We control weeds for maize growers as a paid service, and hand hoeing eats the margin. I want a small tracked robot that drives between the rows, finds the weeds, and kills them with a laser, plus a spot sprayer for what the laser can't reach. We'll build two a year for our own crews, so our technicians must be able to open and repair it with ordinary tools. They'll also want to hang other implements on it later without cutting into it.

Rows are 750 mm apart, so keep it under 600 mm wide over everything, and treat at least 550 mm of each gap. It has to fit a 1.4 m van bay and weigh under 65 kg with the tank empty. It carries 6 kg of liquid. Full, it should press on the soil with less than 10 kPa on average, climb 10% on loose ground, turn on the spot at the headland and drive at 0.4 m/s or better. It's a 24 V machine, 500 W at peak, and runs 4 hours of normal stop-and-go work on a charge. A seedling needs about 8 J within a second or so. The drive electrics and the laser head must be IP54. People walk these fields: no laser light may get out, not even when one sensor fails, and anyone must be able to stop it, beside it or from a distance.

Keep materials and bought work under 15,000 euros a robot, any tooling included, since there are only two to spread it over. Our workshop has saws, welding, lathes, mills and a press brake. Nearby we can buy casting, forging, moulding, laser cutting, gear cutting, extrusion, rubber work, 3D printing, plating, anodising and circuit boards.

The designer's answer:

**What the field asks**

I aim for 51 kg, but my estimate by assembly adds up to 58.3 kg. I size for 64.3 kg with liquid, or 631 N.

- Climb: 10% slope plus 10% rolling resistance is 126 N, or 63 N a track.
- Turn on the spot: with 452 mm of track on the soil, tracks 402 mm apart and a scrub coefficient of 0.85, each track needs 0.85 × 631 × 0.452 / 4 / 0.402 = 151 N. Rolling adds 32 N.
- Stone under one wheel: that wheel takes a whole side, 316 N.

**1. Treat behind the tracks, not under the belly**

The mirrors deflect the beam 20° each way. Under a floor 75 mm high that covers only about 55 mm. Behind the tracks the second mirror sits 234 mm above the soil. The first is 14 mm farther from the soil along the beam, so the patch is 2 × 248 × tan 20° = 180 mm wide and 170 mm long.

Two 40° nozzles cover the rest. Each sits 200 mm off centre with a slanted throw of 335 mm, and wets from about 80 to 320 mm. The strip is 640 mm wide and overlaps the laser. The battery goes in the nose to balance the head.

**2. A narrow tub with the motors turned forward**

The hull is 260 mm wide, 254 inside. In-line gearmotors lose: motor, brake and encoder alone are 142 mm long, so two need 284 mm before any gearbox. I use 50:1 worm gearboxes, 62 mm wide, at the walls, with the motors pointing forward. The price is worm friction. The gearboxes reach 245 mm above the soil, so the rear lid is raised to 265 while the front deck stays at 225.

**3. Drive torque, and what carries it**

The 14-tooth sprocket has a pitch radius of 78 mm.

| Case | Needed per side | Available |
|---|---|---|
| 10% climb | 4.9 N m | 12 N m at full speed |
| Turn on the spot | 14 N m | 18 N m from the gearbox at 900 motor rpm |
| Peak | – | 25 N m, set by the driver's 13 A limit |

The peak exceeds the gearbox's 18 N m: its maker must allow that briefly, or the current limit must come down. At 3,000 rpm the output makes 60 rpm, which is 0.49 m/s.

Near that speed both motors at their 13 A limit would draw 2 × 13 × 24 = 624 W. So the control board works out their draw from its PWM and the encoders, and holds it to 350 W together. On the move, with laser and lift at rest, all else takes up to 135 W, which makes 485 W. The rated 13 N m takes 8 A a motor, so at full speed 13 × 350 / (2 × 8 × 24) = 12 N m a side remain; slow turns lose nothing.

The sprocket overhangs, so the shaft has its own two 6004 bearings and the gearbox only supplies torque. At peak the belt pulls 320 N, and the outer bearing sees 320 × 58 / 19 = 980 N plus its share of belt tension. The steel key presses the aluminium hub with 2,500 N over 26 × 2.5 mm, or 38 MPa.

**4. One wheel for twelve places**

Three road wheels, two top rollers and an idler a side all use the same turned PA6 wheel. The belt's centre lies between its two 6201 bearings. With 316 N on one wheel, the 12 mm axle section sees 316 × 31 = 9.8 N m, about 58 MPa in C45 steel. If that wheel also takes the whole side scrub of 268 N at the soil, 65 mm below the axle, it sees 27 N m and 160 MPa, under C45's yield of about 305 MPa. Fatigue at the sharp 12 mm shoulder isn't in that sum; it has to be worked out, and the shoulder given a radius.

The idler slides 23 mm on a screw. A sprung tensioner would give way to a trapped stone; I leave it out for simplicity, but the risk stays open: the stone's pull on belt and idler axle must be worked out, and a spring added if they can't take it.

**5. A light guard that lands on the soil**

A fixed skirt low enough to seal would drag through every clod. Here a black shoe with a brush hangs under a folding bellows. It travels with its bristles 110 mm up and is set down for each patch. The fork's 175 mm arms swing from 28° up to 40° down, a stroke of 195 mm.

A rigid link would pass soil forces into the optics. Cords go slack on landing, and the shoe tilts with the ground. Shoe, brush, sensors and bellows weigh about 0.9 kg, so the servo needs 0.9 × 9.81 × 0.175 = 1.5 N m of its 3.5.

**6. No single sensor releases the laser**

Two guard relays stand in series in the laser's supply. Each has its own chain: two soil sensors in opposite corners and a daylight switch. The controller reads the contacts back at every lift, and a timer ends each shot after 2 s.

A latching switch on the deck cuts every load. A second button at the rear and a radio stop drop the run relay: the contactor opens, the brakes close, and laser, pump and lift go dead.

**7. A slotted frame for later tools**

A welded tube frame could be lighter but needs drilling for each new implement. 40 × 40 slotted profile takes a nut anywhere. About 14 kg hangs some 230 mm behind the rear posts, with the next support 290 mm ahead. Each post carries 14 × 9.81 × 520 / 290 / 2 = 123 N, or about 370 N in a threefold jolt.

**8. Supply, cables and hoses**

A 25.6 V, 25 Ah battery feeds a 30 A fuse; 500 W draws about 20 A. With 20 Ah, work at 130 W would end after 512 / 130 = 3.9 h. The pack is built to order from 56 cells of size 26650 and 3.6 Ah: seven side by side, two end to end and four high. They fill 186 × 132 × 106 mm of a case of 200 × 150 × 125 mm, which leaves room for the protection board and fits under the deck. It weighs 6.3 kg. Motors, gearboxes, laser, galvanometers, servo, pump and tracks are bought.

Divisible glands pass leads with their plugs on. Leads under the deck hang in loops that allow 150 mm of lift. Soil-sensor leads cross the lift's pivots on their centres, so their length stays constant. Hoses are 10 mm bore from the tank and 8 mm to valves and nozzles. The pump gives 2.6 l/min against 0.8 for both nozzles.

**Making two without tooling**

At 15,000 euros a robot, tooling shared by two is the first thing to go, so I mould and cast nothing of my own.

- Hull, lids, trays and the head's casing: 5052 sheet, laser-cut, then folded and TIG welded where needed. Clinch-nut holes in folded pieces are drilled to size after folding.
- Frame: 6063 profile, sawn. M8 cross holes are 8.2 mm, inside the 8.4 mm slot, so the drill spares the lips.
- Hubs, housings, axles and wheels: turned; the wheel hubs' screw holes are drilled in a jig.
- Idler and scanner blocks: milled from 6061.
- Boom hangers, panel bars and router housing: printed in PA12 powder, which gives the tilted faces directly.
- Gaskets: cut foam, 3 mm, held to 2 mm by stop rings.

**Assembly and service**

1. Weld the hull; fit glands, pump and rear posts.
2. Lower in the gearmotors; add bearing housings and shafts from outside.
3. Build the wheels onto the side plates; bolt these on, then the sprockets.
4. Fit electronics and battery; close the deck.
5. Add mast, rear lid, tank, rails and router.
6. Hang the tool frame with the finished head; add the operator's station and panel.
7. Work the tracks on with the idlers back, then tension them.

The tank lifts out to reach the lid over fuses and control board. The head unplugs and comes off by two screws.

**Check against the brief**

- Width under 600 mm: met, 510 over the boom.
- Strip of 550 mm: met by geometry on level soil, 640; spray drift to be tested. Over soil more than 15 mm above the tracks' plane laser and spray part, so the nozzles must be slid inward, for which the lift's arms and leads leave about 10 mm; above about 25 mm they need wider fans.
- Length under 1.4 m: met, about 1.19 m with idlers forward and the lift at its longest.
- Mass under 65 kg: met on the 58.3 kg estimate; to be weighed.
- Liquid, 6 kg: met, 6 litre tank.
- Soil pressure: met, 631 N / (2 × 452 × 78 mm²) = 8.9 kPa average.
- Slope and turning: met on torque; grip to be tested.
- Speed: met, 0.49 m/s.
- 24 V, 500 W: voltage met; peak to be tested. With the motors held to 350 W together it comes to 485 W by sum; this costs some pull at full speed, not in slow turns.
- Four hours: met without sun by a new pack if the average is 130 W, 25.6 × 25 / 130 = 4.9 h. That average is an estimate, to be measured; below 81% of its capacity the pack must be replaced.
- 8 J: to be tested. 10 W for one second is 10 J before mirror and window losses.
- IP54: to be tested for hull and head. Computer and router stand open on top, a weak spot in rain; both need a sealed housing before release.
- Laser containment and stops: to be tested, with faults introduced one at a time. The deck switch's knob lies about 100 mm under the router, with leads hanging over it: they must be tied clear, and a stop within easy reach from the front must be added.
- Later tools: met by the open slots.
- Repair with ordinary tools: to be tested. Lids, wheels and head come off with hexagon keys and spanners; bearings also need circlip pliers and a press.
- 15,000 euros: not costed; bought units and outside work have yet to be priced. Stock profile, folded sheet, one common wheel and no moulds serve it.

Other trade-offs: the head hangs 108 mm behind its boom, so the printed hangers carry a twist whose stress and creep have to be worked out, and then tested; at the fork's lowest the mirrors' full swing would graze the shoe, so in its last 5° the controls must hold the second mirror to 9° each way instead of 10° (not in the model yet), and the beam then passes 273 × tan 18° = 89 mm from the middle, about 10 mm clear of the shoe's edge; the side plates' legs come within 48 mm of the soil; and reaching the battery means taking off the front rails, by four bolts, before the deck lifts.

design.py (build123d, millimetres) builds the pieces and their assembly, and ends with product, the parts list, where each made piece names the folder of its shop programs. Its other words: bodies: what moves as one, the first standing still; joins: how the copies of a body hold; joints: a tree, each at 0 in the pose drawn; stops: copies that meet at the end of a range; couples: gears, screws, belts and cables; rolls: how it runs on the floor; cables: drawn only; order: each copy with the way it comes from, and how far; show: about six seconds of the product at work; along: threaded on before the wire is fixed; slings: cloth or cord fast to two bodies; carries: the load of its use; yearly: how many are made in a year; spec: the ratings, loads, sizes and flows of such a product; drives: what moves each axis; tools: tool points with their payload. Part 1 of 5:

FILE: design.py
"""A tracked field robot that treats weeds in maize rows with a laser and a spot sprayer.

x runs to the right, y to the rear from the hull's front face, z up from the soil.
"""

import math
from functools import cache

from build123d import *


SIDES = {"left": -1, "right": 1}
PITCH = {2.5: 0.45, 3: 0.5, 4: 0.7, 5: 0.8, 6: 1, 8: 1.25, 12: 1.75, 16: 1.5}  # ISO metric threads
TAP_DRILL = {3: 2.5, 4: 3.3, 5: 4.2, 6: 5, 8: 6.8, 12: 10.2}
CLEAR = {3: 3.4, 4: 4.5, 5: 5.5, 6: 6.6, 8: 9, 12: 13}
PILOT = 2.3  # for a 2.9 screw that forms its thread in plastic or thin sheet
CLINCH = {"hole": 6.4, "body": 8.7, "shank": 0.9, "thread": 7.5}  # blind self-clinching nut M5
STANDOFF_HOLE = {3: 4.2, 4: 7.1}
DRILL_POINT = 118
LEAD_IN = 0.5
PRESS, SLIP = 0.01, 0.03  # a shaft's difference from its bore, where it fits closely and where it slides in

# Hull
WALL = 3
HULL_W, FLOOR_Z, DECK_Z = 260, 75, 225
HULL_L = 640
CHIN_Z, CHIN_ANGLE, CHIN_R = 150, 35, 12  # the front turns under from this height, in two bends of this inner radius
CHIN_Y = (CHIN_Z - FLOOR_Z) * math.tan(math.radians(CHIN_ANGLE))
STEP_Y, STEP = 390, 40  # the raised bay over the gearboxes
DECK_L = 349  # the deck ends in front of the crossbar, so that it lifts off
GASKET, SQUEEZE, GASKET_STOP = 3, 1, 10  # closed-cell foam; a ring round each screw limits the squeeze
RIM_Z = DECK_Z - WALL - GASKET + SQUEEZE
LID_Z = DECK_Z + STEP
FLANGE, RIM_STRIP = 24, 21  # what the gaskets lie on
RIB, RIB_GAP = (200, 15), 3.5  # under the ends of both lids
WELD_GAP = 0.2
STEP_FOOT = 9  # the step wall stands this deep in the sides
LID_SCREW_X = 117
DECK_SCREW_Y = (140, 235, 330)
LID_SCREW_Y = (412, 515, 618)
GLAND_HOLE, NECK_HOLE = 25.2, 16.2  # M25 cable entries; the M16 necks of vent, lamps, sensors and sockets
DECK_GLAND_AT = (78, 268)
REAR_GLANDS = {"charge": (-42, 228), "head": (0, 228), "sprayer": (-42, 186)}
VENT_AT = (42, 228)

# Tracks
TRACK_X, TRACK_W, BELT = 201, 78, 8
CLEAT_PITCH, CLEAT_H, CLEAT_BASE, CLEAT_TOP = 35, 12, 16, 9
KNOBS, KNOB_H, KNOB_FLANK, KNOB_GAP = 4, 4.5, 2.5, 4
CLEAT_START = 5  # of the first cleat, along the belt
TREAD_RIBS, TREAD_RIB_PITCH, TREAD_RIB = 3, 5, (3, 1)  # the fine ribs between two cleats
LUG_H, LUG_BASE, LUG_TOP = 11, 16, 7  # drive lugs inside the belt
LUG_W, LUG_TIP_W = 16, 10  # across the belt they taper too, and so find their groove
WHEEL_D, WHEEL_W, WHEEL_X = 90, 66, 166
GROOVE_D, GROOVE_W, GROOVE_MOUTH = 64, 14, 22  # the lugs run in it
DISH_D, DISH = 80, 10
IDLER = (-5, 213)
DRIVE = (571, 205)
ROAD_Z = WHEEL_D / 2 + BELT + CLEAT_H
ROAD_WHEELS = [(105 + 226 * k, ROAD_Z) for k in range(3)]
ROLLER_Y = (215, 335)
TEETH = 14
SPROCKET_R = TEETH * CLEAT_PITCH / math.tau  # to the belt's cords
TENSION, TENSION_BOLT = (-7, 16), 40  # the idler's travel, and the length of the bolt that sets it

# Side plates and wheel hubs
PLATE_X, PLATE, PLATE_FILLET = 142, 10, 4
SPINE, LEG, TONGUE, TONGUE_END, TONGUE_SLOT = 44, 34, 30, -24, 8.5
SPINE_SLOT, SPINE_WEB = 20, 60  # lightens the spine behind the middle spacer, and ends so far from its bosses' centres
NOSE_Z = 180  # from here the tongue's lower edge falls to the front spacer
SPACER_D, SPACER_BORE, SPACER_PCD = 90, 40, 64
SPACER_SPIGOT, PLATE_PLAY = (46, 3), 0.3  # spacers and bearing housing are centred in the plate
SPACER_L = PLATE_X - HULL_W / 2
SPACERS, SPACER_TURNS = [(77, 177), (290, 155)], (30, 90)
WHEEL_BEARING = (12, 32, 10, 18.4)  # 6201-2RS: bore, outside, width, inner ring
WHEEL_BORE, WHEEL_PLAY, HUB_GRIP = 38, 0.2, 0.02  # the tyre of polyamide slips over a hub of aluminium, which grips the outer rings (N7)
WHEEL_BEARING_Z = (4, 38)  # from the wheel's inner face
WHEEL_CLIP = (11.5, 1, 3.3, 1.8, 1.7, 3.3)  # DIN 471 12 x 1: groove, thickness, lug, width, plier hole, gap
WHEEL_RELIEF = (25, 4)  # clears the axle's end
CAP_D, CAP, CAP_PCD, CAP_RELIEF = 80, 6, 60, 27
CAP_THREAD = (16, 19)  # tapped and drilled depth in the wheel
AXLE_D, AXLE_SHOULDER, AXLE_SPIGOT, AXLE_SPIGOT_L = 20, 17, 14, 6
AXLE_THREAD = (15, 18)
BLOCK_FRONT, BLOCK_REAR, BLOCK_H, BLOCK_WEB, BLOCK_LIP, BLOCK_WALL = 47, 19, 38, 7, 18, 12
BLOCK_CORNER = 4.5  # left by the cutter
BLOCK_HOLE, BLOCK_HOLES = (5, 5), [(11, 2), (2, 3.5)]  # two blind holes in the front face; the outer one stays inside the edge

# Track drives
DRIVE_BEARING = (20, 42, 12, 27)  # 6004-2RS
DRIVE_BEARING_X = (137, 156)
SHAFT_CLIP = (19, 1.2, 4, 2.6, 2, 3.6)  # DIN 471 20 x 1.2
BORE_CLIP = (44.5, 1.75, 5.9, 4.1, 2.5, 7.1)  # DIN 472 42 x 1.75
CLIP_PLAY = 0.1
SEAL = (25, 40, 7)  # DIN 3760 AS
BARREL_D, HOUSING_END, HOUSING_LIP, HOUSING_RECESS = 52, 177.5, 35, 2.5
HOUSING_PCD, HOUSING_SINK = 72, (11, 6.5)  # the side plate's screws; the counterbores of those that hold the gearbox
SHAFT_X = (64, 133.5, 179, 230)  # inner end, first shoulder, hub shoulder, outer end
SHAFT_THREAD = (20, 24)
GEAR_KEY, HUB_KEY = (5, 25, 3, 2.3), (6, 32, 3.5, 2.8)  # DIN 6885: width, length, depth in shaft and hub
HUB_D, HUB_FLANGE_D, HUB_FLANGE, HUB_PCD, HUB_SCREWS = 40, 90, 8, 72, 5
RING_W, DISC, DISC_LEAD, POCKET_PLAY = 20, 12, (6, 2), 0.8  # DISC_LEAD: the depth and width of the lugs' lead-in
MUD_SLOT, MUD_PCD, MUD_WINDOW = 10, 118, 16  # each pocket runs on as a slot, and is open to both sides through a window
RATIO, WORM_DROP = 50, 30  # worm gearbox, size 030
GEARBOX_W, GEARBOX_SPIGOT, GEARBOX_PCD, GEARBOX_BORE, GEARBOX_NOSE = 62, 55, 65, 14, 55
GEARBOX_X = HULL_W / 2 - WALL - GEARBOX_W / 2
MOTOR_SQUARE, MOTOR_HOLES, MOTOR_PILOT, MOTOR_FLANGE, MOTOR_L = 57, 47.14, 38.1, 6, 100  # NEMA 23
BRAKE_D, BRAKE_L, BRAKE_PCD, BRAKE_DISC, BRAKE_PLATE = 46, 25, 40, 4, 2.5
BRAKE_COVER_D, BRAKE_COVER_END, BRAKE_COVER_BORE, BRAKE_LEADS = 52, 7, 10, (6, 14)  # the leads' hole and its height
ENCODER_D, ENCODER_L, ENCODER_EARS = 30, 10, 38

# Inside the hull
BATTERY, BATTERY_Y = (200, 150, 125), 160
TRAY, TRAY_LIP, STRAP_W, STRAP_FOOT, STRAP_PAD = 2, 25, 20, 20, 3
STRAP_X, TRAY_WINDOW = 88, (150, 120)
STRAP_SCREW_Y = BATTERY[1] / 2 + 14
SHELF, SHELF_Y, SHELF_LEG = (200, 298), 461, 12
SHELF_LEGS, SHELF_WEB = (180, 240), 12  # the plate is open under the board and the driver, but for this rim
SHELF_Z = FLOOR_Z + SHELF_LEG
BOARD, BOARD_AT, BOARD_HOLES, BOARD_LEG = (160, 110, 1.6), (0, 470), (150, 100), 12
EAR, EAR_H = 10, 3
MODULES = {  # centre, width, length and height; two ears stand out along the length. Fuses, terminals and the board lie under the rear lid
    "Motor driver": ((-22, 362), (150, 80, 36)),
    "Solar charger": ((78, 362), (36, 64, 24)),
    "Converter": ((-68, 567), (60, 64, 30)),
    "Fuse holder": ((-16, 570), (34, 56, 24)),
    "Distribution block": ((20, 570), (28, 56, 34)),
    "Contactor": ((62, 570), (46, 56, 42)),
    "Charging diode": ((-91, 470), (16, 50, 16)),
}

# Slotted frame: profiles 40 x 40 with slot 8
BAR, BAR_CORNER, BAR_CORE = 40, 2, 10.2
SLOT, SLOT_LIP, SLOT_DEEP = 8.4, 4.5, 12.2
BAR_HOLE = 8.2  # for M8 across a profile: it spares the slot's lips
BAR_SINK = (15, 12.5)  # a counterbore that seats a cap screw on the profile's core
RAIL_X, RAIL_L, RAIL_SLOPE, RAIL_NOSE = 105, 400, 20, (-8, 271)
UPPER_X, UPPER_Y, UPPER_L, UPPER_Z = RAIL_X + BAR, 300, 800, 380
RAIL_BOLT = (UPPER_Z - RAIL_NOSE[1] + BAR / 2 * math.cos(math.radians(RAIL_SLOPE))) / math.sin(math.radians(RAIL_SLOPE))  # where the rails cross
BRACKET, BRACKET_WALL, BRACKET_SCREWS, BRACKET_AT = (30, 50, 50), 5, 24, 30  # angle 50 x 30 x 5; BRACKET_AT along the rail
CROSSBAR_L, CROSSBAR_Y, CROSSBAR_Z = 280, STEP_Y - BAR / 2, DECK_Z + 2  # z of its underside
CROSSBAR_SCREW_X = 50
MAST_L, MAST_CAP, CONNECTOR_D, CONNECTOR_Z = 303, 4, 15, 25
CONNECTOR_X = (-RAIL_X, -BAR / 2, BAR / 2, RAIL_X)
REAR_POST_Z, REAR_POST_BOLT_Z = 165, (185, 240)
GUSSET_W, GUSSET_WALL, GUSSET_SCREW = 36, 5, 26
TOOL_NOSE, TOOL_TILT, TOOL_BAR_L, OUTRIGGER_L = (763, 308.2), 15, 500, 160
OUTRIGGER_X = (TOOL_BAR_L - BAR) / 2
OUTRIGGER_THREAD = 26
TOOL_BRACKET, TOOL_BRACKET_SCREWS = (45, 45, 80), 56  # angle 45 x 45 x 5, and the distance of its two screws along the upper rail
BOOM_L, BOOM_Y, BOOM_Z = 510, 780, 230
HANGER_W, HANGER_H, HANGER_WALL, HANGER_L = 40, 62, 9, 85
HANGER_SCREWS = (46, 70)  # along the outrigger
VALVE_AT = (186, 296)
NOZZLE_X, NOZZLE_SCREW, NOZZLE_FOOT, NOZZLE_TAIL = 200, (-24, -32), 5, (26, 18)  # under the tool bar
NOZZLE_KNEE, NOZZLE_SWIVEL = 28, 20  # the tips are turned back, so that their fans pass behind the shoe
STATION, STATION_Y, STATION_SCREWS, BEACON = (50, 50, 46), 1012, 30, (36, 40)  # the operator's boxes and the warning lamp, behind the panel
STATION_X = {"Radio stop": -56, "Key switch": 0, "Stop box": 56}
STATION_FOOT, STATION_FOOT_SCREWS = 50, 26
MUSHROOM, MUSHROOM_COLLAR, MUSHROOM_STEM, MUSHROOM_RISE, MUSHROOM_STROKE = (40, 19), (29.5, 11), 18, 39, 5  # a 22 mm emergency stop button

# On top
COMPUTER, COMPUTER_AT, COMPUTER_TURN = (130, 120, 46), (6, 112), -20
COMPUTER_BUTTON = (-30, 34, 6)  # on its right side: place, height, diameter
COMPUTER_HOLES = 75  # VESA 75
STOP_Y, STOP_KNOB, STOP_COLLAR, STOP_STROKE = 266, 62, 24, 8
STOP_SCREWS = 42
ROUTER, ROUTER_AT, ROUTER_GAP, ROUTER_WALL, ROUTER_CORNER = (196, 150, 27), 304, 4.5, 2.5, 12
ROUTER_POSTS, ROUTER_BOARD_HOLES = (156, 120), (96, 80)
ROUTER_PAD, ROUTER_LUG = (10, 100), (7, 24, 32)  # it lies on the rails and is screwed to their inner slots
ROUTER_JACKS, ROUTER_JACK_Z = {"power": (-70, -36), "network": (-10, -36)}, 2
PLUG_PIN, PLUG_L = (5.5, 8), 42  # barrel plug 5.5 x 2.1
NETWORK_PLUG, NETWORK_BOOT = (11.7, 8, 9), (13.5, 11)  # RJ45
VENTS, VENT_PITCH = 13, 8.5
CAMERA_X = 12
TANK, TANK_AT, TANK_WALL, TANK_CAP = (200, 168, 182), (10, 497), 2, 148  # width, shoulder and neck heights
TANK_TOP, TANK_LUG = 214, (82, -40, 190)
TANK_OUTLET, TANK_BOSS, TANK_INSERT_Z = (-65, 12), (20, 12), 45  # a G1/4 outlet at the floor, and two M5 inserts in the side walls
COUPLING_L, COUPLING_TAIL, COUPLING_RISE = 28, 30, 45  # its tail rises to the right at this angle, into the hose's loop
CRADLE, CRADLE_ARM, CRADLE_LIPS, CRADLE_SCREWS = 2, 50, (55, 30), 50  # the lips at the sides and at the ends
TIE_Z, TIE_X = 453, {"left": -78, "right": 86}
PANEL, PANEL_NOSE, PANEL_TILT = (274, 340, 17), (636, 400.5), 4.5
PANEL_SKIN, PANEL_LIP, PANEL_GLASS, PANEL_MITRE = 1.5, 1.2, 4, 0.4  # the frame's walls, its lip over the glass, the glass, the corners' seams
PANEL_CELLS, PANEL_CELL, PANEL_CELL_GAP, CELL = (8, 4), (27.5, 76), (1.8, 3.5), 0.3
PANEL_HOLES = (258, 200)
PANEL_BAR_L, PANEL_BAR_W, PANEL_EAR = 314, 24, 5
SOCKET_Y, SOCKET_AT, SOCKET_SHEET, SOCKET_SCREWS = 1000, (186, 350), 2, 26
SOCKET_NOSE, SOCKET_CAP = (13, 12), (18, 13)  # the threaded nose behind the bracket, and its screw cap

# Treatment head and sprayer
HEAD, HEAD_Y = 300, 888
HEAD_Z = BOOM_Z - BAR / 2
HEAD_BOLT_X = 110
HOOD, HOOD_H, HOOD_SHEET, HOOD_SEAM = 290, 24, 1.5, 50  # inside; its halves meet so far from the middle
SKIRT, SKIRT_LAP, SKIRT_FLANGE = 1, 18, 16  # a bellows: its cuff laps over the hood, its flange lies on the shoe
SKIRT_H, SKIRT_PLEATS, SKIRT_PLEAT, SKIRT_CREASE = 26, 15, 22, 5  # folded up; it draws out to 230
SKIRT_STRIP, SKIRT_SCREW_PITCH = (260, 16), 115
SHOE, SHOE_SHEET, SHOE_CORNER, SHOE_OPENING = (372, 320), 1.5, 20, 240
SHOE_Y = 20  # raised; the lift's arc brings it under the beam
BRUSH_BACK, BRISTLES, BRISTLE_FLARE = 10, (4, 35), 15  # the bristles lean outward, and so bend away from the beam
BRUSH_SCREWS = (304, 140)  # apart along its ends and along its sides
SOIL_SENSORS, SOIL_SENSOR = (326, 264), (12, 10, 16, 24)  # apart in the shoe's corners; neck and body, across and long
SOIL_LEAD_X, SOIL_LEAD_FREE, SOIL_LEAD_BOW = 170, 50, 20  # their leads pass outside the knots and the fork's screws, bend freely over this length, and turn behind the axis
LIGHT_SWITCHES = [(-100, 100), (100, 100)]
LIFT_Y, LIFT_L, LIFT_TAIL, LIFT_UP, LIFT_DOWN = 178, 175, 38, 28, 40  # the fork's axis, its arms before and behind it, and their angles over and under the level
LIFT_ARM, LIFT_BAR = (14, 30, 24), 12  # an arm's width at its tip, axis and tail; the round bar that joins the tails
LIFT_SERVO, LIFT_SERVO_SCREWS = (64, 54, 32), (48, 26)
LIFT_FLANGE, LIFT_PCD, LIFT_SHAFT = (28, 7), 20, (10, 12)
LIFT_BLOCK, LIFT_THREAD = (12, 40, 26), (9, 12)
LIFT_PIN, LIFT_BUSH = (6, 12, 5, 9.5), (8, 12, 1)  # ISO 7379: shoulder and thread, across and long; the bush's outside and its flange
CORD, CORD_SPAN, KNOT = 2, 200, 5  # a bridle from each arm's tip to two holes in the shoe
BEAM_Z, MIRRORS, MIRROR_SWING = 24, 14, 10  # the beam over the tray, the mirrors' distance and range
GALVO_D, GALVO_L, GALVO_NECK, MIRROR, MIRROR_GRIP = 18, 40, 16, (1, 10, 20), 3
GALVO_BODY, GALVO_SEAT, GALVO_FLAT = 22, 30, 8.3  # its shoulder, counted from the mirror, sets its depth; the set screw on its flat sets its turn
SCANNER = ((-33, GALVO_SEAT), (-37, 44), BEAM_Z + GALVO_SEAT)
SCANNER_ROOM = (17, (-16, 24), 38, 5.5)  # half its width, front and rear wall, height, corner
SCANNER_SCREWS, SCANNER_DOWELS = [(-27, -31), (24, 38)], [(24, -31), (-27, 38)]
SCANNER_THREAD, DOWEL, DOWEL_HOLE = (11, 13), (4, 10), (3.8, 8, 9)  # DOWEL_HOLE: drill, reamed and drilled depth
WINDOW_D, WINDOW, APERTURE, WINDOW_SEAL, WINDOW_HOLDER, HOLDER_BORE = 50, 2, 43, 1, 5, 46
HOLDER, HOLDER_SCREWS = (76, 58), [(0, -31), (0, 31)]
LASER, LASER_BARREL, LASER_FLANGE, LASER_SCREWS = (40, 44, 60), 12, (60, 20, 4), 50
HEAD_MODULES = {  # as those in the hull, and their turn
    "Scanner driver": ((86, 16), (55, 100, 35), 0),
    "Scanner supply": ((-78, -29), (30, 56, 22), 90),
    "Head terminals": ((10, 90), (16, 50, 18), 90),
    "Tilt switch": ((66, 104), (16, 16, 14), 90),
}
DOWN_CAMERA_AT, LAMPS_AT = (0, 61), [(-42, 61), (42, 61)]
COVER, COVER_Y, COVER_SHEET = (244, 172, 90), 36, 1.5
COVER_FRAME, COVER_OPENING, COVER_SCREW_GRIDS = (276, 204), (236, 164), [(260, 156), (100, 188)]
COVER_Z = GASKET - SQUEEZE + WALL
ENTRY_Z, HEAD_SOCKETS, COVER_GLAND_X = 70, {"Head": -18, "Camera": 18}, 85  # in the cover's front wall, over the boom
DOOR, DOOR_Z, DOOR_OPENING, DOOR_SCREWS = (164, 74), 47, (124, 46), (144, 54)  # in its rear wall
COVER_SWITCH, COVER_SWITCH_AT, COVER_SWITCH_SCREWS, STRIKER_Z = (8, 20, 40), (-44, 96), 10, 34
FILTER, FILTER_Y, FILTER_Z, FILTER_HOLE = (72, 12), {"left": 66, "right": 10}, 50, 58  # the air goes in on the left, and crosses laser and driver
FAN, FAN_SCREWS = (60, 25), 50
PUMP_Z, PUMP_SCREWS, PUMP_FOOT = 118, (60, 56), 4
PORT, PUMP_HEAD_X, PUMP_HEAD, PUMP_AXIS = 13.16, 48, 44, 30  # G1/4
HOSE_END, HOSE_WALL = 12, 2  # pushed over each tail; polyurethane hoses 10 x 14 and 8 x 12
VALVE_TAILS = 7  # under and over the valve's middle

BASE = (Align.CENTER, Align.CENTER, Align.MIN)
TOP = (Align.CENTER, Align.CENTER, Align.MAX)


# Helpers

def on(point, normal, across=None):
    """A place whose z axis is the normal."""
    return Plane(origin=point, x_dir=across, z_dir=normal).location


def grid(width, length, centre=(0, 0)):
    return [(centre[0] + i * width / 2, centre[1] + j * length / 2) for i in (-1, 1) for j in (-1, 1)]


def bolt_circle(diameter, count, first=0, centre=(0, 0)):
    turns = [math.radians(first + 360 * k / count) for k in range(count)]
    return [(centre[0] + diameter / 2 * math.cos(a), centre[1] + diameter / 2 * math.sin(a)) for a in turns]


def chamfered(corners):
    """The points of an outline whose corners may carry a chamfer as their third number."""
    points = []
    for before, here, after in zip([corners[-1], *corners], corners, [*corners[1:], corners[0]]):
        if len(here) == 2:
            points.append(here)
            continue
        for other in (before, after):
            share = here[2] / math.dist(here[:2], other[:2])
            points.append((here[0] + (other[0] - here[0]) * share, here[1] + (other[1] - here[1]) * share))
    return points


def half_section(corners):
    """The sketch of a round piece, from its corners (radius, z)."""
    with BuildSketch(Plane.XZ) as section:
        Polygon(*chamfered(corners), align=None)
    return section.sketch


def bent_section(plane, sheet, middle, radii=None):
    """The sketch of a sheet that is bent along a middle line; the inner radii are one thickness, unless given."""
    with BuildLine() as line:
        FilletPolyline(*middle, radius=[r + sheet / 2 for r in radii or [sheet] * (len(middle) - 2)])

    def across(edge, t):
        return [tuple(round(n, 4) for n in edge @ t + (edge % t).rotate(Axis.Z, turn) * sheet / 2) for turn in (90, -90)]

    with BuildSketch(plane) as section:
        with BuildLine():
            for edge in line.edges():
                for start, mid, end in zip(*(across(edge, t) for t in (0, 0.5, 1))):
                    if edge.geom_type == GeomType.CIRCLE:
                        ThreePointArc(start, mid, end)
                    else:
                        Line(start, end)
            for t in (0, 1):
                Line(*across(line.wire(), t))
        make_face()
    return section.sketch


def point_depth(diameter):
    return diameter / 2 / math.tan(math.radians(DRILL_POINT / 2))


@cache
def drilled_hole(drill, drilled, opened=None):
    """A blind hole that goes down from z = 0; opened: the diameter and depth to which it is tapped or reamed."""
    mouth = [(opened[0] / 2, 0), (opened[0] / 2, -opened[1]), (drill / 2, -opened[1])] if opened else [(drill / 2, 0)]
    with BuildPart() as hole:
        revolve(half_section([(0, 0), *mouth, (drill / 2, -drilled), (0, -drilled - point_depth(drill))]), Axis.Z)
    return hole.part


def tapped_hole(thread, tapped, drilled):
    return drilled_hole(TAP_DRILL[thread], drilled, (thread, tapped))


def flat_frame(outside, opening, screws, hole, thickness):
    """A flat rectangle round an opening, or closed if there is none, with holes for its screws."""
    with BuildPart() as frame:
        with BuildSketch():
            RectangleRounded(*outside, WALL)
            if opening:
                RectangleRounded(*opening, WALL, mode=Mode.SUBTRACT)
            with Locations(screws):
                Circle(hole / 2, mode=Mode.SUBTRACT)
        extrude(amount=thickness)
    return frame.part


def hexagon(across, low, high):
    """A nut's or bolt head's blank, with its corners broken."""
    with BuildPart() as blank:
        edge = 0.06 * across
        revolve(half_section([(0, low), (0.58 * across, low, edge), (0.58 * across, high, edge), (0, high)]), Axis.Z)
        with BuildSketch(Plane.XY.offset(low)):
            RegularPolygon(across / 2, 6, major_radius=False)
        extrude(amount=high - low, mode=Mode.INTERSECT)
    return blank.part


# Places that several pieces share

RAIL = Pos(0, *RAIL_NOSE) * Rot(RAIL_SLOPE, 0, 0)  # y along the front rails, z = 0 their top
TOOL = Pos(0, *TOOL_NOSE) * Rot(TOOL_TILT, 0, 0)  # the same for the outriggers
PANEL_PLACE = Pos(0, *PANEL_NOSE) * Rot(PANEL_TILT, 0, 0) * Pos(0, PANEL[1] / 2, 0)
COMPUTER_PLACE = Pos(*COMPUTER_AT, DECK_Z) * Rot(0, 0, COMPUTER_TURN)
LENGTHWISE = Pos(0, 0, -BAR / 2) * Rot(-90, 0, 0)  # lays a profile along y, under z = 0


def at(place, x, y, z):
    return (place * Pos(x, y, z)).position


BRACKET_BOLT = at(RAIL, 0, BRACKET_AT, -BAR / 2)
CROSSING_Y = at(RAIL, 0, RAIL_BOLT, -BAR / 2).Y
REAR_POST_Y = HULL_L + BAR / 2
POST_L = RAIL_NOSE[1] - BAR / math.cos(math.radians(RAIL_SLOPE)) + (CROSSBAR_Y - RAIL_NOSE[0]) * math.tan(math.radians(RAIL_SLOPE)) - CROSSBAR_Z - BAR
BRACKET_SCREW_Y = [BRACKET_BOLT.Y + k * BRACKET_SCREWS / 2 for k in (-1, 1)]
DECK_SCREWS = [(s * LID_SCREW_X, y) for s in (-1, 1) for y in (*BRACKET_SCREW_Y, *DECK_SCREW_Y)]
LID_SCREWS = [(s * LID_SCREW_X, y) for s in (-1, 1) for y in LID_SCREW_Y]
COMPUTER_SCREWS = [tuple(at(COMPUTER_PLACE, x, y, 0))[:2] for x, y in grid(COMPUTER_HOLES, COMPUTER_HOLES)]
CRADLE_HOLES = grid(CRADLE_SCREWS, CRADLE_SCREWS, TANK_AT)
STRAP_SCREWS = grid(2 * STRAP_X, 2 * STRAP_SCREW_Y, (0, BATTERY_Y))
SHELF_SCREWS = grid(*SHELF_LEGS, (0, SHELF_Y))
SPACER_BOLTS = [p for centre, turn in zip(SPACERS, SPACER_TURNS) for p in bolt_circle(SPACER_PCD, 3, turn, centre)]
SPACER_SCREWS = [p for centre, turn in zip(SPACERS, SPACER_TURNS) for p in bolt_circle(SPACER_PCD, 1, turn + 180, centre)]
GEARBOX_BOLTS, HOUSING_BOLTS = bolt_circle(GEARBOX_PCD, 4, 45, DRIVE), bolt_circle(HOUSING_PCD, 4, 0, DRIVE)
REAR_POST_BOLTS = [(s * RAIL_X, z) for s in (-1, 1) for z in REAR_POST_BOLT_Z]
PUMP_BOLTS = grid(*PUMP_SCREWS, (0, PUMP_Z))
MODULE_SCREWS = [(x, y + k * (size[1] + EAR) / 2) for (x, y), size in MODULES.values() for k in (-1, 1)]
HEAD_MODULE_SCREWS = [p for centre, size, turn in HEAD_MODULES.values() for p in bolt_circle(size[1] + EAR, 2, turn + 90, centre)]
HEAD_NECKS = [DOWN_CAMERA_AT, *LAMPS_AT, *LIGHT_SWITCHES]
COVER_SCREWS = [p for size in COVER_SCREW_GRIDS for p in grid(*size)]
SKIRT_SCREWS = [k * SKIRT_SCREW_PITCH for k in (-1, 0, 1)]
SHOE_SCREWS = [*grid(BRUSH_SCREWS[0], SHOE[1] - BRUSH_BACK), *grid(SHOE[0] - BRUSH_BACK, BRUSH_SCREWS[1])]
LIFT_X, LIFT_Z, LIFT_END = HEAD / 2 + LEAD_IN + LIFT_FLANGE[1], LIFT_SERVO[2] / 2, LIFT_Y + LIFT_BLOCK[1] / 2  # the arms' inner faces, their axis, the tray's ears
LIFT_SERVO_AT, LIFT_BLOCK_AT = ((HEAD - LIFT_SERVO[0]) / 2, LIFT_END - LIFT_SERVO[1] / 2), ((LIFT_BLOCK[0] - HEAD) / 2, LIFT_Y)
LIFT_SERVO_HOLES, LIFT_BLOCK_HOLES = grid(*LIFT_SERVO_SCREWS, (0, 2)), bolt_circle(LIFT_SERVO_SCREWS[1], 2, 90)
LIFT_SCREWS = [(x + u, y + v) for (x, y), holes in ((LIFT_SERVO_AT, LIFT_SERVO_HOLES), (LIFT_BLOCK_AT, LIFT_BLOCK_HOLES)) for u, v in holes]
LIFT_W = 2 * (LIFT_X + WALL)
CORD_HOLES, CORD_HOLE = grid(LIFT_W - WALL, CORD_SPAN), CORD + 0.5


def track_runs():
    """The belt's four straight runs: the wheels at their ends, and the outward normal."""
    cord = (WHEEL_D + BELT) / 2
    wheels = [(Vector(IDLER), cord), (Vector(ROAD_WHEELS[0]), cord), (Vector(ROAD_WHEELS[-1]), cord), (Vector(DRIVE), SPROCKET_R)]
    runs = []
    for first, second in zip(wheels, wheels[1:] + wheels[:1]):
        span = second[0] - first[0]
        runs.append((first, second, span.normalized().rotate(Axis.Z, -math.degrees(math.acos((first[1] - second[1]) / span.length)))))
    return runs


def track_line(out):
    """The closed line that lies so far outside the belt's cords."""
    runs = track_runs()
    with BuildLine() as line:
        for ((a, ra), (b, rb), normal), (_, _, following) in zip(runs, runs[1:] + runs[:1]):
            Line(a + normal * (ra + out), b + normal * (rb + out))
            RadiusArc(b + normal * (rb + out), b + following * (rb + out), -(rb + out))
    return line.wire()


CORDS = track_line(0)
CLEATS = round(CORDS.length / CLEAT_PITCH)


def along_track(start):
    """One place in each pitch of the belt."""
    return [on(CORDS @ t, (0, 0, 1), CORDS % t) for t in ((k + start / CLEAT_PITCH) / CLEATS for k in range(CLEATS))]


CLEAT_PLACES = along_track(CLEAT_START)
REAR_LUG = max((place.position for place in CLEAT_PLACES), key=lambda p: p.X) - Vector(DRIVE)
KEY_WAY = Vector(0, REAR_LUG.X, REAR_LUG.Y).normalized()  # the keys point to a gap between two teeth
TOP_NORMAL = track_runs()[-1][2]
ROLLERS = [(y, IDLER[1] - (y - IDLER[0]) * TOP_NORMAL.X / TOP_NORMAL.Y) for y in ROLLER_Y]


# Hull: a welded tub of aluminium sheet with two lids

def belly_line(inset):
    """The belly from the front rim to the rear rim, so far inside its outer face."""
    return [(inset, RIM_Z), (inset, CHIN_Z + inset * math.tan(math.radians(CHIN_ANGLE / 2))),
            (CHIN_Y + inset * math.tan(math.radians(45 - CHIN_ANGLE / 2)), FLOOR_Z + inset),
            (HULL_L - inset, FLOOR_Z + inset), (HULL_L - inset, RIM_Z + STEP)]


def make_hull_belly():
    with BuildPart() as belly:
        extrude(bent_section(Plane.YZ, WALL, belly_line(WALL / 2), (CHIN_R, CHIN_R, WALL)), amount=HULL_W / 2, both=True)
        fillet([e for e in belly.edges().filter_by(Axis.Y) if e.center().Z > RIM_Z - 1], 2 * WALL)
        with BuildSketch(Plane.XY.offset(FLOOR_Z)):
            with Locations(STRAP_SCREWS):
                Circle(CLEAR[6] / 2)
            with Locations(SHELF_SCREWS):
                Circle(CLEAR[4] / 2)
        extrude(amount=WALL, mode=Mode.SUBTRACT)
        with BuildSketch(Plane.XZ.offset(-HULL_L)):  # the rear wall
            with Locations(*REAR_GLANDS.values()):
                Circle(GLAND_HOLE / 2)
            with Locations(VENT_AT):
                Circle(NECK_HOLE / 2)
            with Locations(REAR_POST_BOLTS):
                Circle(CLEAR[8] / 2)
            with Locations(PUMP_BOLTS):
                Circle(CLINCH["hole"] / 2)
        extrude(amount=WALL, mode=Mode.SUBTRACT)
    return belly.part


@cache
def make_right_hull_side():
    outer, inner = HULL_W / 2, HULL_W / 2 - WALL
    _, chin, toe, heel, _ = belly_line(WALL)
    bay = STEP_Y + WALL + WELD_GAP
    low, high = RIM_Z - STEP_FOOT, RIM_Z + STEP - STEP_FOOT
    with BuildPart() as side:
        with BuildSketch(Plane.YZ.offset(inner)) as web:
            Polygon((WALL, low), chin, toe, heel, (heel[0], high), (bay, high), (bay, low), align=None)
            fillet([v for v in web.vertices() if v.Y < low - 1 and v.X < STEP_Y], CHIN_R)
            fillet(web.vertices().group_by(Axis.X)[-1].sort_by(Axis.Y)[0], WALL)
            with Locations(SPACER_BOLTS):
                Circle(CLEAR[8] / 2, mode=Mode.SUBTRACT)
            with Locations(DRIVE):  # the gearbox's spigot, with a notch for each of its screws
                Circle(GEARBOX_SPIGOT / 2 + LEAD_IN, mode=Mode.SUBTRACT)
                for turn in (45, 135):
                    SlotCenterToCenter(GEARBOX_PCD, CLEAR[6], rotation=turn, mode=Mode.SUBTRACT)
        extrude(amount=WALL)
        for start, end, rim, screws in ((WALL, STEP_Y, RIM_Z, DECK_SCREWS), (bay, heel[0], RIM_Z + STEP, LID_SCREWS)):
            middle = [(outer - WALL / 2, rim - STEP_FOOT), (outer - WALL / 2, rim - WALL / 2), (outer - FLANGE, rim - WALL / 2)]
            extrude(bent_section(Plane.XZ.offset(-start), WALL, middle), amount=end - start, dir=(0, 1, 0))
            with Locations([(x, y, rim) for x, y in screws if x > 0]):
                Cylinder(CLINCH["hole"] / 2, WALL, align=TOP, mode=Mode.SUBTRACT)
    return side.part


def make_left_hull_side():
    with BuildPart() as side:
        mirror(make_right_hull_side(), about=Plane.YZ)
    return side.part


def make_step_wall():
    with BuildPart() as wall:
        with BuildSketch() as flat:
            Rectangle(HULL_W, STEP + STEP_FOOT, align=(Align.CENTER, Align.MIN))
            fillet(flat.vertices().group_by(Axis.Y)[-1], 2 * WALL)
            with Locations([(s * CROSSBAR_SCREW_X, CROSSBAR_Z + BAR / 2 - RIM_Z + STEP_FOOT) for s in (-1, 1)]):
                Circle(CLEAR[8] / 2, mode=Mode.SUBTRACT)
        extrude(amount=WALL)
    return wall.part


def cross_strip(width):
    with BuildPart() as strip:
        Box(HULL_W - 2 * FLANGE - WELD_GAP, width, WALL, align=BASE)
    return strip.part


def make_rim_strip():  # carries a gasket across the hull
    return cross_strip(RIM_STRIP)


BRIDGE = STEP_Y - DECK_L + RIM_STRIP


def make_bridge():  # closes the hull under the crossbar and carries the deck's gasket
    return cross_strip(BRIDGE)


def make_lid_rib():  # keeps a lid's end down on its gasket
    with BuildPart() as rib:
        Box(*RIB, WALL, align=BASE)
    return rib.part


def lid_outline(start, end, inset, screws, hole=CLEAR[5]):
    with BuildSketch() as outline:
        with Locations((0, (start + end) / 2)):
            RectangleRounded(HULL_W - 2 * inset, end - start, WALL)
        with Locations(screws):
            Circle(hole / 2, mode=Mode.SUBTRACT)
    return outline.sketch


def make_front_deck():
    with BuildPart() as deck:
        extrude(lid_outline(0, DECK_L, 0, DECK_SCREWS), amount=WALL)
        with BuildSketch():
            with Locations(DECK_GLAND_AT):
                Circle(GLAND_HOLE / 2)
            with Locations(COMPUTER_SCREWS):
                Circle(CLEAR[4] / 2)
            with Locations((0, STOP_Y)):
                Circle(STOP_COLLAR / 2 + LEAD_IN)
                with GridLocations(STOP_SCREWS, 0, 2, 1):
                    Circle(CLEAR[5] / 2)
        extrude(amount=WALL, mode=Mode.SUBTRACT)
    return deck.part


def make_rear_lid():
    with BuildPart() as lid:
        extrude(lid_outline(STEP_Y + LEAD_IN, HULL_L - LEAD_IN, 0, LID_SCREWS), amount=WALL)
        with Locations(CRADLE_HOLES):
            Hole(CLINCH["hole"] / 2)
    return lid.part


def gasket(start, end, screws):
    with BuildPart() as ring:
        extrude(lid_outline(start, end, WALL, screws, GASKET_STOP + 2 * WELD_GAP), amount=GASKET)
        with BuildSketch():
            with Locations((0, (start + end) / 2)):
                RectangleRounded(HULL_W - 2 * FLANGE - 2, end - start - RIM_STRIP - 9, WALL)
        extrude(amount=GASKET, mode=Mode.SUBTRACT)
    return ring.part


def make_deck_gasket():
    return gasket(1, DECK_L - 1, DECK_SCREWS)


def make_lid_gasket():
    return gasket(STEP_Y + 1, HULL_L - 1, LID_SCREWS)


# Running gear

def make_track():
    root, tip = -BELT / 2, -BELT / 2 - CLEAT_H
    knob = (TRACK_W + KNOB_GAP) / KNOBS

    def tapered(base, top):
        return [(base / 2, -root / 2), (base / 2, -root), (top / 2, LUG_H - root), (-top / 2, LUG_H - root), (-base / 2, -root), (-base / 2, -root / 2)]

    with BuildPart() as cleat:
        with BuildSketch():
            Polygon((-CLEAT_BASE / 2, root / 2), (-CLEAT_BASE / 2, root), (-CLEAT_TOP / 2, tip), (CLEAT_TOP / 2, tip), (CLEAT_BASE / 2, root), (CLEAT_BASE / 2, root / 2), align=None)
        extrude(amount=TRACK_W / 2, both=True)
        with BuildSketch(Plane.ZY):
            with Locations([((k - KNOBS / 2) * knob, tip) for k in range(KNOBS + 1)]):
                Polygon((-KNOB_GAP / 2 - KNOB_FLANK, 0), (KNOB_GAP / 2 + KNOB_FLANK, 0), (KNOB_GAP / 2, KNOB_H), (-KNOB_GAP / 2, KNOB_H), align=None)
        extrude(amount=CLEAT_BASE, both=True, mode=Mode.SUBTRACT)
    with BuildPart() as lug:
        with BuildSketch():
            Polygon(*tapered(LUG_BASE, LUG_TOP), align=None)
        extrude(amount=LUG_W / 2, both=True)
        with BuildSketch(Plane.ZY):
            Polygon(*tapered(LUG_W, LUG_TIP_W), align=None)
        extrude(amount=LUG_BASE, both=True, mode=Mode.INTERSECT)
    with BuildPart() as rib:
        width, height = TREAD_RIB
        with BuildSketch():
            Polygon((-width, root + height), (0, root - height), (width, root + height), align=None)
        extrude(amount=TRACK_W / 2, both=True)
    with BuildPart() as track:
        extrude(Face(track_line(BELT / 2), [track_line(-BELT / 2)]), amount=TRACK_W / 2, both=True)
        with Locations(CLEAT_PLACES):
            add(cleat.part)
            add(lug.part)
        with Locations([place for k in range(TREAD_RIBS) for place in along_track(CLEAT_START + CLEAT_PITCH / 2 + (k - (TREAD_RIBS - 1) / 2) * TREAD_RIB_PITCH)]):
            add(rib.part)
    return track.part


def make_side_plate():
    front, middle = SPACERS
    fork = (ROLLERS[0][0], middle[1] + (front[1] - middle[1]) * (middle[0] - ROLLERS[0][0]) / (middle[0] - front[0]))
    arms = [(front, middle, SPINE), (middle, DRIVE, SPINE), (fork, ROLLERS[0], LEG), (middle, ROLLERS[1], LEG),
            *[(root, wheel, LEG) for root, wheel in zip((front, middle, DRIVE), ROAD_WHEELS)]]
    with BuildPart() as plate:
        with BuildSketch() as flat:
            with Locations(front, middle, DRIVE):
                Circle(SPACER_D / 2)
            for root, end, width in arms:
                SlotCenterPoint((Vector(root) + Vector(end)) / 2, end, width)
            with Locations((TONGUE_END, IDLER[1])):
                RectangleRounded(front[0] - TONGUE_END + SPACER_BORE / 2, TONGUE, BLOCK_CORNER + LEAD_IN, align=(Align.MIN, Align.CENTER))
            Polygon((TONGUE_END, IDLER[1]), (TONGUE_END, NOSE_Z), (front[0], front[1] - SPACER_D / 2), (front[0], IDLER[1]), align=None)
            corners = flat.wire().order_edges()
            fillet([v for v in flat.vertices() if any((a @ 1 - v.center()).length < 0.01 and (a % 1).get_angle(b % 0) > 25 for a, b in zip(corners, [*corners[1:], corners[0]]))], PLATE_FILLET)
            with Locations(*ROAD_WHEELS, *ROLLERS):
                Circle(AXLE_SPIGOT / 2, mode=Mode.SUBTRACT)
            with Locations(SPACER_BOLTS):
                Circle(CLEAR[8] / 2, mode=Mode.SUBTRACT)
            with Locations(SPACER_SCREWS):
                Circle(CLEAR[5] / 2, mode=Mode.SUBTRACT)
            with Locations(HOUSING_BOLTS):
                Circle(CLEAR[6] / 2, mode=Mode.SUBTRACT)
            with Locations(SPACERS):
                Circle((SPACER_SPIGOT[0] + PLATE_PLAY) / 2, mode=Mode.SUBTRACT)
            with Locations(DRIVE):
                Circle((BARREL_D + PLATE_PLAY) / 2, mode=Mode.SUBTRACT)
            with Locations((IDLER[0] + sum(TENSION) / 2, IDLER[1])):
                SlotCenterToCenter(TENSION[1] - TENSION[0], TONGUE_SLOT, mode=Mode.SUBTRACT)
            spine = Vector(DRIVE) - Vector(middle)
            SlotCenterPoint(Vector(middle) + spine / 2, Vector(DRIVE) - spine.normalized() * (SPINE_WEB + SPINE_SLOT / 2), SPINE_SLOT, mode=Mode.SUBTRACT)
        extrude(amount=PLATE)
    return plate.part


def make_frame_spacer():
    bore, rim, spigot, end = SPACER_BORE / 2, SPACER_D / 2, SPACER_SPIGOT[0] / 2, SPACER_L + SPACER_SPIGOT[1]
    with BuildPart() as spacer:
        revolve(half_section([(bore, 0, LEAD_IN), (rim, 0, LEAD_IN), (rim, SPACER_L, LEAD_IN), (spigot, SPACER_L), (spigot, end, LEAD_IN), (bore, end, LEAD_IN)]), Axis.Z)
        with Locations(bolt_circle(SPACER_PCD, 3)):
            Hole(CLEAR[8] / 2)
        with Locations(bolt_circle(SPACER_PCD, 1, 180)):  # M5: it holds the spacer on the plate until the bolts are in
            Hole(5 / 2)
    return spacer.part


WHEEL_SEAT = WHEEL_BEARING_Z[1] + WHEEL_BEARING[2]
GROOVE_Z, MOUTH_Z = ([TRACK_X - WHEEL_X + k * width / 2 for k in (-1, 1)] for width in (GROOVE_W, GROOVE_MOUTH))


def make_wheel():
    rim, floor, bore, relief = WHEEL_D / 2, GROOVE_D / 2, WHEEL_BORE / 2, WHEEL_RELIEF[0] / 2
    with BuildPart() as wheel:
        revolve(half_section([(bore, 0, LEAD_IN), (rim, 0, 1.5), (rim, MOUTH_Z[0]), (floor, GROOVE_Z[0]), (floor, GROOVE_Z[1]), (rim, MOUTH_Z[1]),
                              (rim, WHEEL_W, 1.5), (DISH_D / 2, WHEEL_W, 1.5), (DISH_D / 2, WHEEL_W - DISH), (0, WHEEL_W - DISH),
                              (0, WHEEL_SEAT + WHEEL_RELIEF[1]), (relief, WHEEL_SEAT + WHEEL_RELIEF[1]), (relief, WHEEL_SEAT), (bore, WHEEL_SEAT)]), Axis.Z)
        with Locations([on((x, y, 0), (0, 0, -1)) for x, y in bolt_circle(CAP_PCD, 4, 45)]):
            add(tapped_hole(6, *CAP_THREAD), mode=Mode.SUBTRACT)
    return wheel.part


CAP_BORE = AXLE_D + 1  # a narrow gap round the axle keeps soil from the bearing's seal


def hub_blank():
    """A flange with a barrel that holds both bearings; the wheel's floor shuts them in against its shoulder."""
    seat, barrel, end = (WHEEL_BEARING[1] - HUB_GRIP) / 2, (WHEEL_BORE - WHEEL_PLAY) / 2, WHEEL_SEAT - LEAD_IN
    with BuildPart() as hub:
        revolve(half_section([(CAP_BORE / 2, -CAP), (CAP_D / 2, -CAP, 1), (CAP_D / 2, 0, LEAD_IN), (barrel, 0), (barrel, end, LEAD_IN), (seat, end, LEAD_IN),
                              (seat, WHEEL_BEARING_Z[0]), (CAP_RELIEF / 2, WHEEL_BEARING_Z[0]), (CAP_RELIEF / 2, 0), (CAP_BORE / 2, 0)]), Axis.Z)
    return hub.part


def make_wheel_hub():
    with BuildPart() as hub:
        add(hub_blank())
        with Locations(bolt_circle(CAP_PCD, 4, 45)):
            Hole(CLEAR[6] / 2)
    return hub.part


def make_idler_hub():  # its screws are sunk, to pass the idler block
    with BuildPart() as hub:
        add(hub_blank())
        with Locations([on((x, y, -CAP), (0, 0, -1)) for x, y in bolt_circle(CAP_PCD, 4, 45)]):
            CounterSinkHole(CLEAR[6] / 2, 2.24 * 6 / 2, counter_sink_angle=90)
    return hub.part


AXLE_END = WHEEL_SEAT + 3
WHEEL_COLLAR = WHEEL_X - PLATE_X - PLATE
IDLER_COLLAR = WHEEL_COLLAR - BLOCK_WEB


def axle(collar):
    """A stub axle; z = 0 lies in the wheel's inner face."""
    spigot, seat, back = (AXLE_SPIGOT - SLIP) / 2, (WHEEL_BEARING[0] - PRESS) / 2, -collar - AXLE_SPIGOT_L
    with BuildPart() as stub:
        revolve(half_section([(0, back), (spigot, back, LEAD_IN), (spigot, -collar), (AXLE_D / 2, -collar), (AXLE_D / 2, 0), (AXLE_SHOULDER / 2, 0),
                              (AXLE_SHOULDER / 2, WHEEL_BEARING_Z[0]), (seat, WHEEL_BEARING_Z[0]), (seat, AXLE_END, LEAD_IN), (0, AXLE_END)]), Axis.Z)
        with BuildSketch(Plane.XY.offset(WHEEL_SEAT)):  # circlip groove
            Circle(AXLE_D / 2)
            Circle(WHEEL_CLIP[0] / 2, mode=Mode.SUBTRACT)
        extrude(amount=WHEEL_CLIP[1] + CLIP_PLAY, mode=Mode.SUBTRACT)
        with Locations(on((0, 0, back), (0, 0, -1))):
            add(tapped_hole(8, *AXLE_THREAD), mode=Mode.SUBTRACT)
    return stub.part


def make_wheel_axle():
    return axle(WHEEL_COLLAR)


def make_idler_axle():
    return axle(IDLER_COLLAR)


WHEEL_SLEEVE = (12.2, 16, WHEEL_BEARING_Z[1] - WHEEL_BEARING_Z[0] - WHEEL_BEARING[2])  # bore, outside, length
HUB_SLEEVE = (28, 31.8, WHEEL_SLEEVE[2])
DRIVE_SLEEVE = (20.2, 25, DRIVE_BEARING_X[1] - DRIVE_BEARING_X[0] - DRIVE_BEARING[2])


def sleeve(bore, outside, length):
    with BuildPart() as tube:
        Cylinder(outside / 2, length, align=BASE)
        Hole(bore / 2)
    return tube.part


def make_wheel_sleeve():  # between the inner rings
    return sleeve(*WHEEL_SLEEVE)


def make_hub_sleeve():  # between the outer rings
    return sleeve(*HUB_SLEEVE)


def make_drive_sleeve():
    return sleeve(*DRIVE_SLEEVE)


BLOCK_ROOF = TONGUE / 2 + 0.2


@cache
def make_right_idler_block():
    """Its lip rides on the side plate's tongue; the origin is the axle, on the plate's outer face."""
    with BuildPart() as block:
        with BuildSketch(Plane.XY.offset(-BLOCK_LIP)):
            with Locations((-BLOCK_FRONT, 0)):
                Rectangle(BLOCK_FRONT + BLOCK_REAR, BLOCK_H, align=(Align.MIN, Align.CENTER))
        extrude(amount=BLOCK_LIP + BLOCK_WEB)
        with BuildSketch():
            with Locations((BLOCK_WALL - BLOCK_FRONT, BLOCK_ROOF)):
                RectangleRounded(2 * BLOCK_FRONT, 2 * BLOCK_H, BLOCK_CORNER, align=(Align.MIN, Align.MAX))
        extrude(amount=-BLOCK_LIP, mode=Mode.SUBTRACT)
        Hole(AXLE_SPIGOT / 2)
        with Locations(on((-BLOCK_FRONT, 0, -PLATE / 2), (-1, 0, 0))):  # M8 for the tension bolt
            Cylinder(8 / 2, BLOCK_WALL, align=TOP, mode=Mode.SUBTRACT)
        with Locations([on((-BLOCK_FRONT, y, z), (-1, 0, 0)) for y, z in BLOCK_HOLES]):
            add(drilled_hole(*BLOCK_HOLE), mode=Mode.SUBTRACT)
    return block.part


def make_left_idler_block():
    with BuildPart() as block:
        mirror(make_right_idler_block(), about=Plane.XZ)
    return block.part


# Track drive: z along the shaft, counted from the robot's middle

DRIVE_SEAT = DRIVE_BEARING_X[1] + DRIVE_BEARING[2]
SEAL_X = HOUSING_END - SEAL[2] - LEAD_IN
RING_X = TRACK_X - RING_W / 2
HUB_FLANGE_X = RING_X + RING_W + DISC
HUB_END = HUB_FLANGE_X + HUB_FLANGE
HUB_KEY_X = (SHAFT_X[2] + SHAFT_X[3]) / 2
SPROCKET_D = 2 * SPROCKET_R - BELT

def make_bearing_housing():
    wall, seat, recess = HULL_W / 2, DRIVE_BEARING[1] / 2, GEARBOX_SPIGOT / 2
    groove = DRIVE_BEARING_X[0] - BORE_CLIP[1] - CLIP_PLAY
    with BuildPart() as housing:
        revolve(half_section([(recess, wall, LEAD_IN), (SPACER_D / 2, wall, LEAD_IN), (SPACER_D / 2, PLATE_X, LEAD_IN), (BARREL_D / 2, PLATE_X), (BARREL_D / 2, HOUSING_END, 1),
                              (SEAL[1] / 2, HOUSING_END, LEAD_IN), (SEAL[1] / 2, SEAL_X), (HOUSING_LIP / 2, SEAL_X), (HOUSING_LIP / 2, DRIVE_SEAT), (seat, DRIVE_SEAT),
                              (seat, DRIVE_BEARING_X[0]), (BORE_CLIP[0] / 2, DRIVE_BEARING_X[0]), (BORE_CLIP[0] / 2, groove), (seat, groove),
                              (seat, wall + HOUSING_RECESS, LEAD_IN), (recess, wall + HOUSING_RECESS)]), Axis.Z)
        with Locations([(x, y, PLATE_X) for x, y in bolt_circle(GEARBOX_PCD, 4, 45)]):
            CounterBoreHole(CLEAR[6] / 2, HOUSING_SINK[0] / 2, HOUSING_SINK[1])
        with Locations([(x, y, PLATE_X) for x, y in bolt_circle(HOUSING_PCD, 4)]):  # M6
            Hole(6 / 2)
    return housing.part


SHAFT_D = (GEARBOX_BORE - SLIP, DRIVE_BEARING[0] + PRESS, SEAL[0], DRIVE_BEARING[0] - SLIP)
SHAFT_KEYS = [(GEAR_KEY, GEARBOX_X, GEARBOX_BORE), (HUB_KEY, HUB_KEY_X, DRIVE_BEARING[0])]


def make_drive_shaft():
    inner, step, shoulder, outer = SHAFT_X
    gear, bearings, collar, hub = (d / 2 for d in SHAFT_D)
    with BuildPart() as shaft:
        revolve(half_section([(0, inner), (gear, inner, 1), (gear, step), (bearings, step, LEAD_IN), (bearings, DRIVE_SEAT), (collar, DRIVE_SEAT), (collar, shoulder, 1),
                              (hub, shoulder), (hub, outer, 1), (0, outer)]), Axis.Z)
        with BuildSketch(Plane.XY.offset(DRIVE_BEARING_X[0])):  # circlip groove
            Circle(collar)
            Circle(SHAFT_CLIP[0] / 2, mode=Mode.SUBTRACT)
        extrude(amount=-SHAFT_CLIP[1] - CLIP_PLAY, mode=Mode.SUBTRACT)
        for (width, length, depth, _), middle, diameter in SHAFT_KEYS:
            with BuildSketch(Plane.YZ.offset(diameter / 2 - depth)):
                with Locations((0, middle)):
                    SlotOverall(length, width, rotation=90)
            extrude(amount=width, mode=Mode.SUBTRACT)
        with Locations((0, 0, outer)):
            add(tapped_hole(8, *SHAFT_THREAD), mode=Mode.SUBTRACT)
    return shaft.part


def make_sprocket_hub():
    bore, barrel = DRIVE_BEARING[0] / 2, HUB_D / 2 - 0.05
    with BuildPart() as hub:
        revolve(half_section([(bore, SHAFT_X[2], LEAD_IN), (barrel, SHAFT_X[2], 1), (barrel, HUB_FLANGE_X), (HUB_FLANGE_D / 2, HUB_FLANGE_X, LEAD_IN),
                              (HUB_FLANGE_D / 2, HUB_END, 1), (bore, HUB_END)]), Axis.Z)
        with BuildSketch(Plane.XY.offset(SHAFT_X[2])):
            Rectangle(bore + HUB_KEY[3], HUB_KEY[0], align=(Align.MIN, Align.CENTER))
            with Locations(bolt_circle(HUB_PCD, HUB_SCREWS)):
                Circle(6 / 2)
        extrude(amount=HUB_END - SHAFT_X[2], mode=Mode.SUBTRACT)
    return hub.part


def make_sprocket_ring():
    rim, flank = SPROCKET_D / 2, (LUG_BASE - LUG_TOP) / 2 / LUG_H
    mouth = LUG_BASE / 2 + POCKET_PLAY * (1 + flank)
    throat = rim - (mouth - MUD_SLOT / 2) / flank
    with BuildSketch() as pocket:
        Polygon((throat, -MUD_SLOT / 2), (rim, -mouth), (rim, mouth), (throat, MUD_SLOT / 2), align=None)
        with Locations((throat, 0)):
            SlotCenterToCenter(2 * throat - MUD_PCD + MUD_WINDOW - MUD_SLOT, MUD_SLOT)
    with BuildPart() as ring:
        with BuildSketch():
            Circle(rim)
            Circle(HUB_D / 2, mode=Mode.SUBTRACT)
            with Locations(bolt_circle(HUB_PCD, HUB_SCREWS)):
                Circle(CLEAR[6] / 2, mode=Mode.SUBTRACT)
            with PolarLocations(0, TEETH):
                add(pocket.sketch, mode=Mode.SUBTRACT)
        extrude(amount=RING_W)
    return ring.part


def make_sprocket_disc():
    """z = 0 lies on the ring."""
    bore, rim = HUB_D / 2, SPROCKET_D / 2
    with BuildPart() as disc:
        revolve(half_section([(bore, 0, LEAD_IN), (rim - DISC_LEAD[0], 0), (rim, DISC_LEAD[1]), (rim, DISC, LEAD_IN), (bore, DISC, LEAD_IN)]), Axis.Z)
        with Locations(bolt_circle(HUB_PCD, HUB_SCREWS)):
            Hole(CLEAR[6] / 2)
        with PolarLocations(MUD_PCD / 2, TEETH):
            Hole(MUD_WINDOW / 2)
    return disc.part


def make_gearbox_case():
    """The output runs along x, the worm along y below it."""
    with BuildPart() as case:
        with BuildSketch(Plane.YZ):
            with Locations((0, -8.5)):
                RectangleRounded(80, 97, 10)
        extrude(amount=GEARBOX_W / 2 - 3, both=True)
        with Locations(Rot(0, 90, 0)):
            Cylinder(38, GEARBOX_W)
            Cylinder((GEARBOX_SPIGOT - SLIP) / 2, GEARBOX_W + 2 * (WALL + 2))
            Cylinder(25, 22, mode=Mode.SUBTRACT)
            Hole(12.55)
        with Locations(on((0, -GEARBOX_NOSE, -WORM_DROP), (0, 1, 0), (1, 0, 0))):
            Box(MOTOR_SQUARE, MOTOR_SQUARE, 10, align=BASE)
            Cylinder(24, 20, align=BASE)
            Cylinder(MOTOR_PILOT / 2, 2, align=BASE, mode=Mode.SUBTRACT)
            Cylinder(7.05, 15, align=BASE, mode=Mode.SUBTRACT)
            with Locations((0, 0, 15)):
                Cylinder(8.05, GEARBOX_NOSE + 17, align=BASE, mode=Mode.SUBTRACT)
            with Locations(grid(MOTOR_HOLES, MOTOR_HOLES)):
                Cylinder(4 / 2, 10, align=BASE, mode=Mode.SUBTRACT)
        with Locations([on((s * GEARBOX_W / 2, y, z), (s, 0, 0)) for s in (-1, 1) for y, z in bolt_circle(GEARBOX_PCD, 4, 45)]):
            Cylinder(6 / 2, 13, align=TOP, mode=Mode.SUBTRACT)
    return case.part


def make_worm_wheel():
    with BuildPart() as wheel:
        Cylinder(12.5, GEARBOX_W + 2)
        Cylinder(WORM_DROP - 8.3, 21.6)
        Hole(GEARBOX_BORE / 2)
        Box(GEARBOX_BORE / 2 + GEAR_KEY[3], GEAR_KEY[0], 2 * GEARBOX_W, align=(Align.MIN, Align.CENTER, Align.CENTER), mode=Mode.SUBTRACT)
    return wheel.part


def make_worm():
    """z = 0 is the motor's face, as for the motor's parts."""
    with BuildPart() as worm:
        with Locations((0, 0, 3)):
            Cylinder(7, GEARBOX_NOSE, align=BASE)
        with Locations((0, 0, 15.1)):
            Cylinder(8, GEARBOX_NOSE + 16.8, align=BASE)
        with BuildSketch():
            Circle(4)
            with Locations((3.5, 0)):
                Rectangle(2, 8, align=(Align.MIN, Align.CENTER), mode=Mode.SUBTRACT)
        extrude(amount=22, mode=Mode.SUBTRACT)
    return worm.part


def make_motor_stator():
    with BuildPart() as stator:
        with BuildSketch():
            RectangleRounded(MOTOR_SQUARE, MOTOR_SQUARE, 5)
            with Locations(grid(MOTOR_HOLES, MOTOR_HOLES)):
                Circle(CLEAR[4] / 2, mode=Mode.SUBTRACT)
        extrude(amount=-MOTOR_FLANGE)
        Cylinder(MOTOR_SQUARE / 2 - LEAD_IN, MOTOR_L, align=TOP)
        Cylinder((MOTOR_PILOT - SLIP) / 2, 1.6, align=BASE)
        with Locations((0, 0, -MOTOR_L / 2)):
            Cylinder(14.5, MOTOR_L - 27.6, mode=Mode.SUBTRACT)
        Hole(4.03)
        with Locations([(x, y, -MOTOR_L) for x, y in bolt_circle(BRAKE_PCD, 3, 90)]):
            Cylinder(3 / 2, 9, align=BASE, mode=Mode.SUBTRACT)
    return stator.part


def make_motor_rotor():
    with BuildPart() as rotor:
        with Locations((0, 0, -MOTOR_L / 2)):
            Cylinder(14, MOTOR_L - 28)
        with Locations((0, 0, 20)):
            Cylinder(4, MOTOR_L + 19, align=TOP)
        with Locations((3.5, 0, 2)):  # the flat that drives the worm
            Box(2, 8, 20, align=(Align.MIN, Align.CENTER, Align.MIN), mode=Mode.SUBTRACT)
        Cylinder(3, MOTOR_L + BRAKE_L + BRAKE_COVER_END + ENCODER_L - 2, align=TOP)
        with Locations((0, 2.8, -MOTOR_L)):  # the key of the brake's hub
            Box(2, 2, 8, align=TOP)
    return rotor.part


def make_brake_body():
    """The brake's parts stand on the motor's steel end shield, z = 0."""
    low = BRAKE_DISC + BRAKE_PLATE + 0.1
    with BuildPart() as body:
        with Locations((0, 0, low)):
            Cylinder(BRAKE_D / 2, BRAKE_L - low, align=BASE)
        Hole(5.75)
        with Locations(bolt_circle(BRAKE_PCD, 3, 90)):
            Cylinder(2.5, low, align=BASE)
            Hole(1.6)
    return body.part


def make_brake_plate():
    with BuildPart() as plate:
        with Locations((0, 0, BRAKE_DISC)):
            Cylinder(BRAKE_D / 2 - LEAD_IN, BRAKE_PLATE, align=BASE)
        Hole(5.75)
        with Locations(bolt_circle(BRAKE_PCD, 3, 90)):
            Hole(2.7)
    return plate.part


def make_brake_disc():
    with BuildPart() as disc:
        Cylinder(16.5, BRAKE_DISC, align=BASE)
        Cylinder(5.25, 8, align=BASE)
        Hole(3)
        Box(2, 4, 8, align=(Align.CENTER, Align.MIN, Align.MIN), mode=Mode.SUBTRACT)
    return disc.part
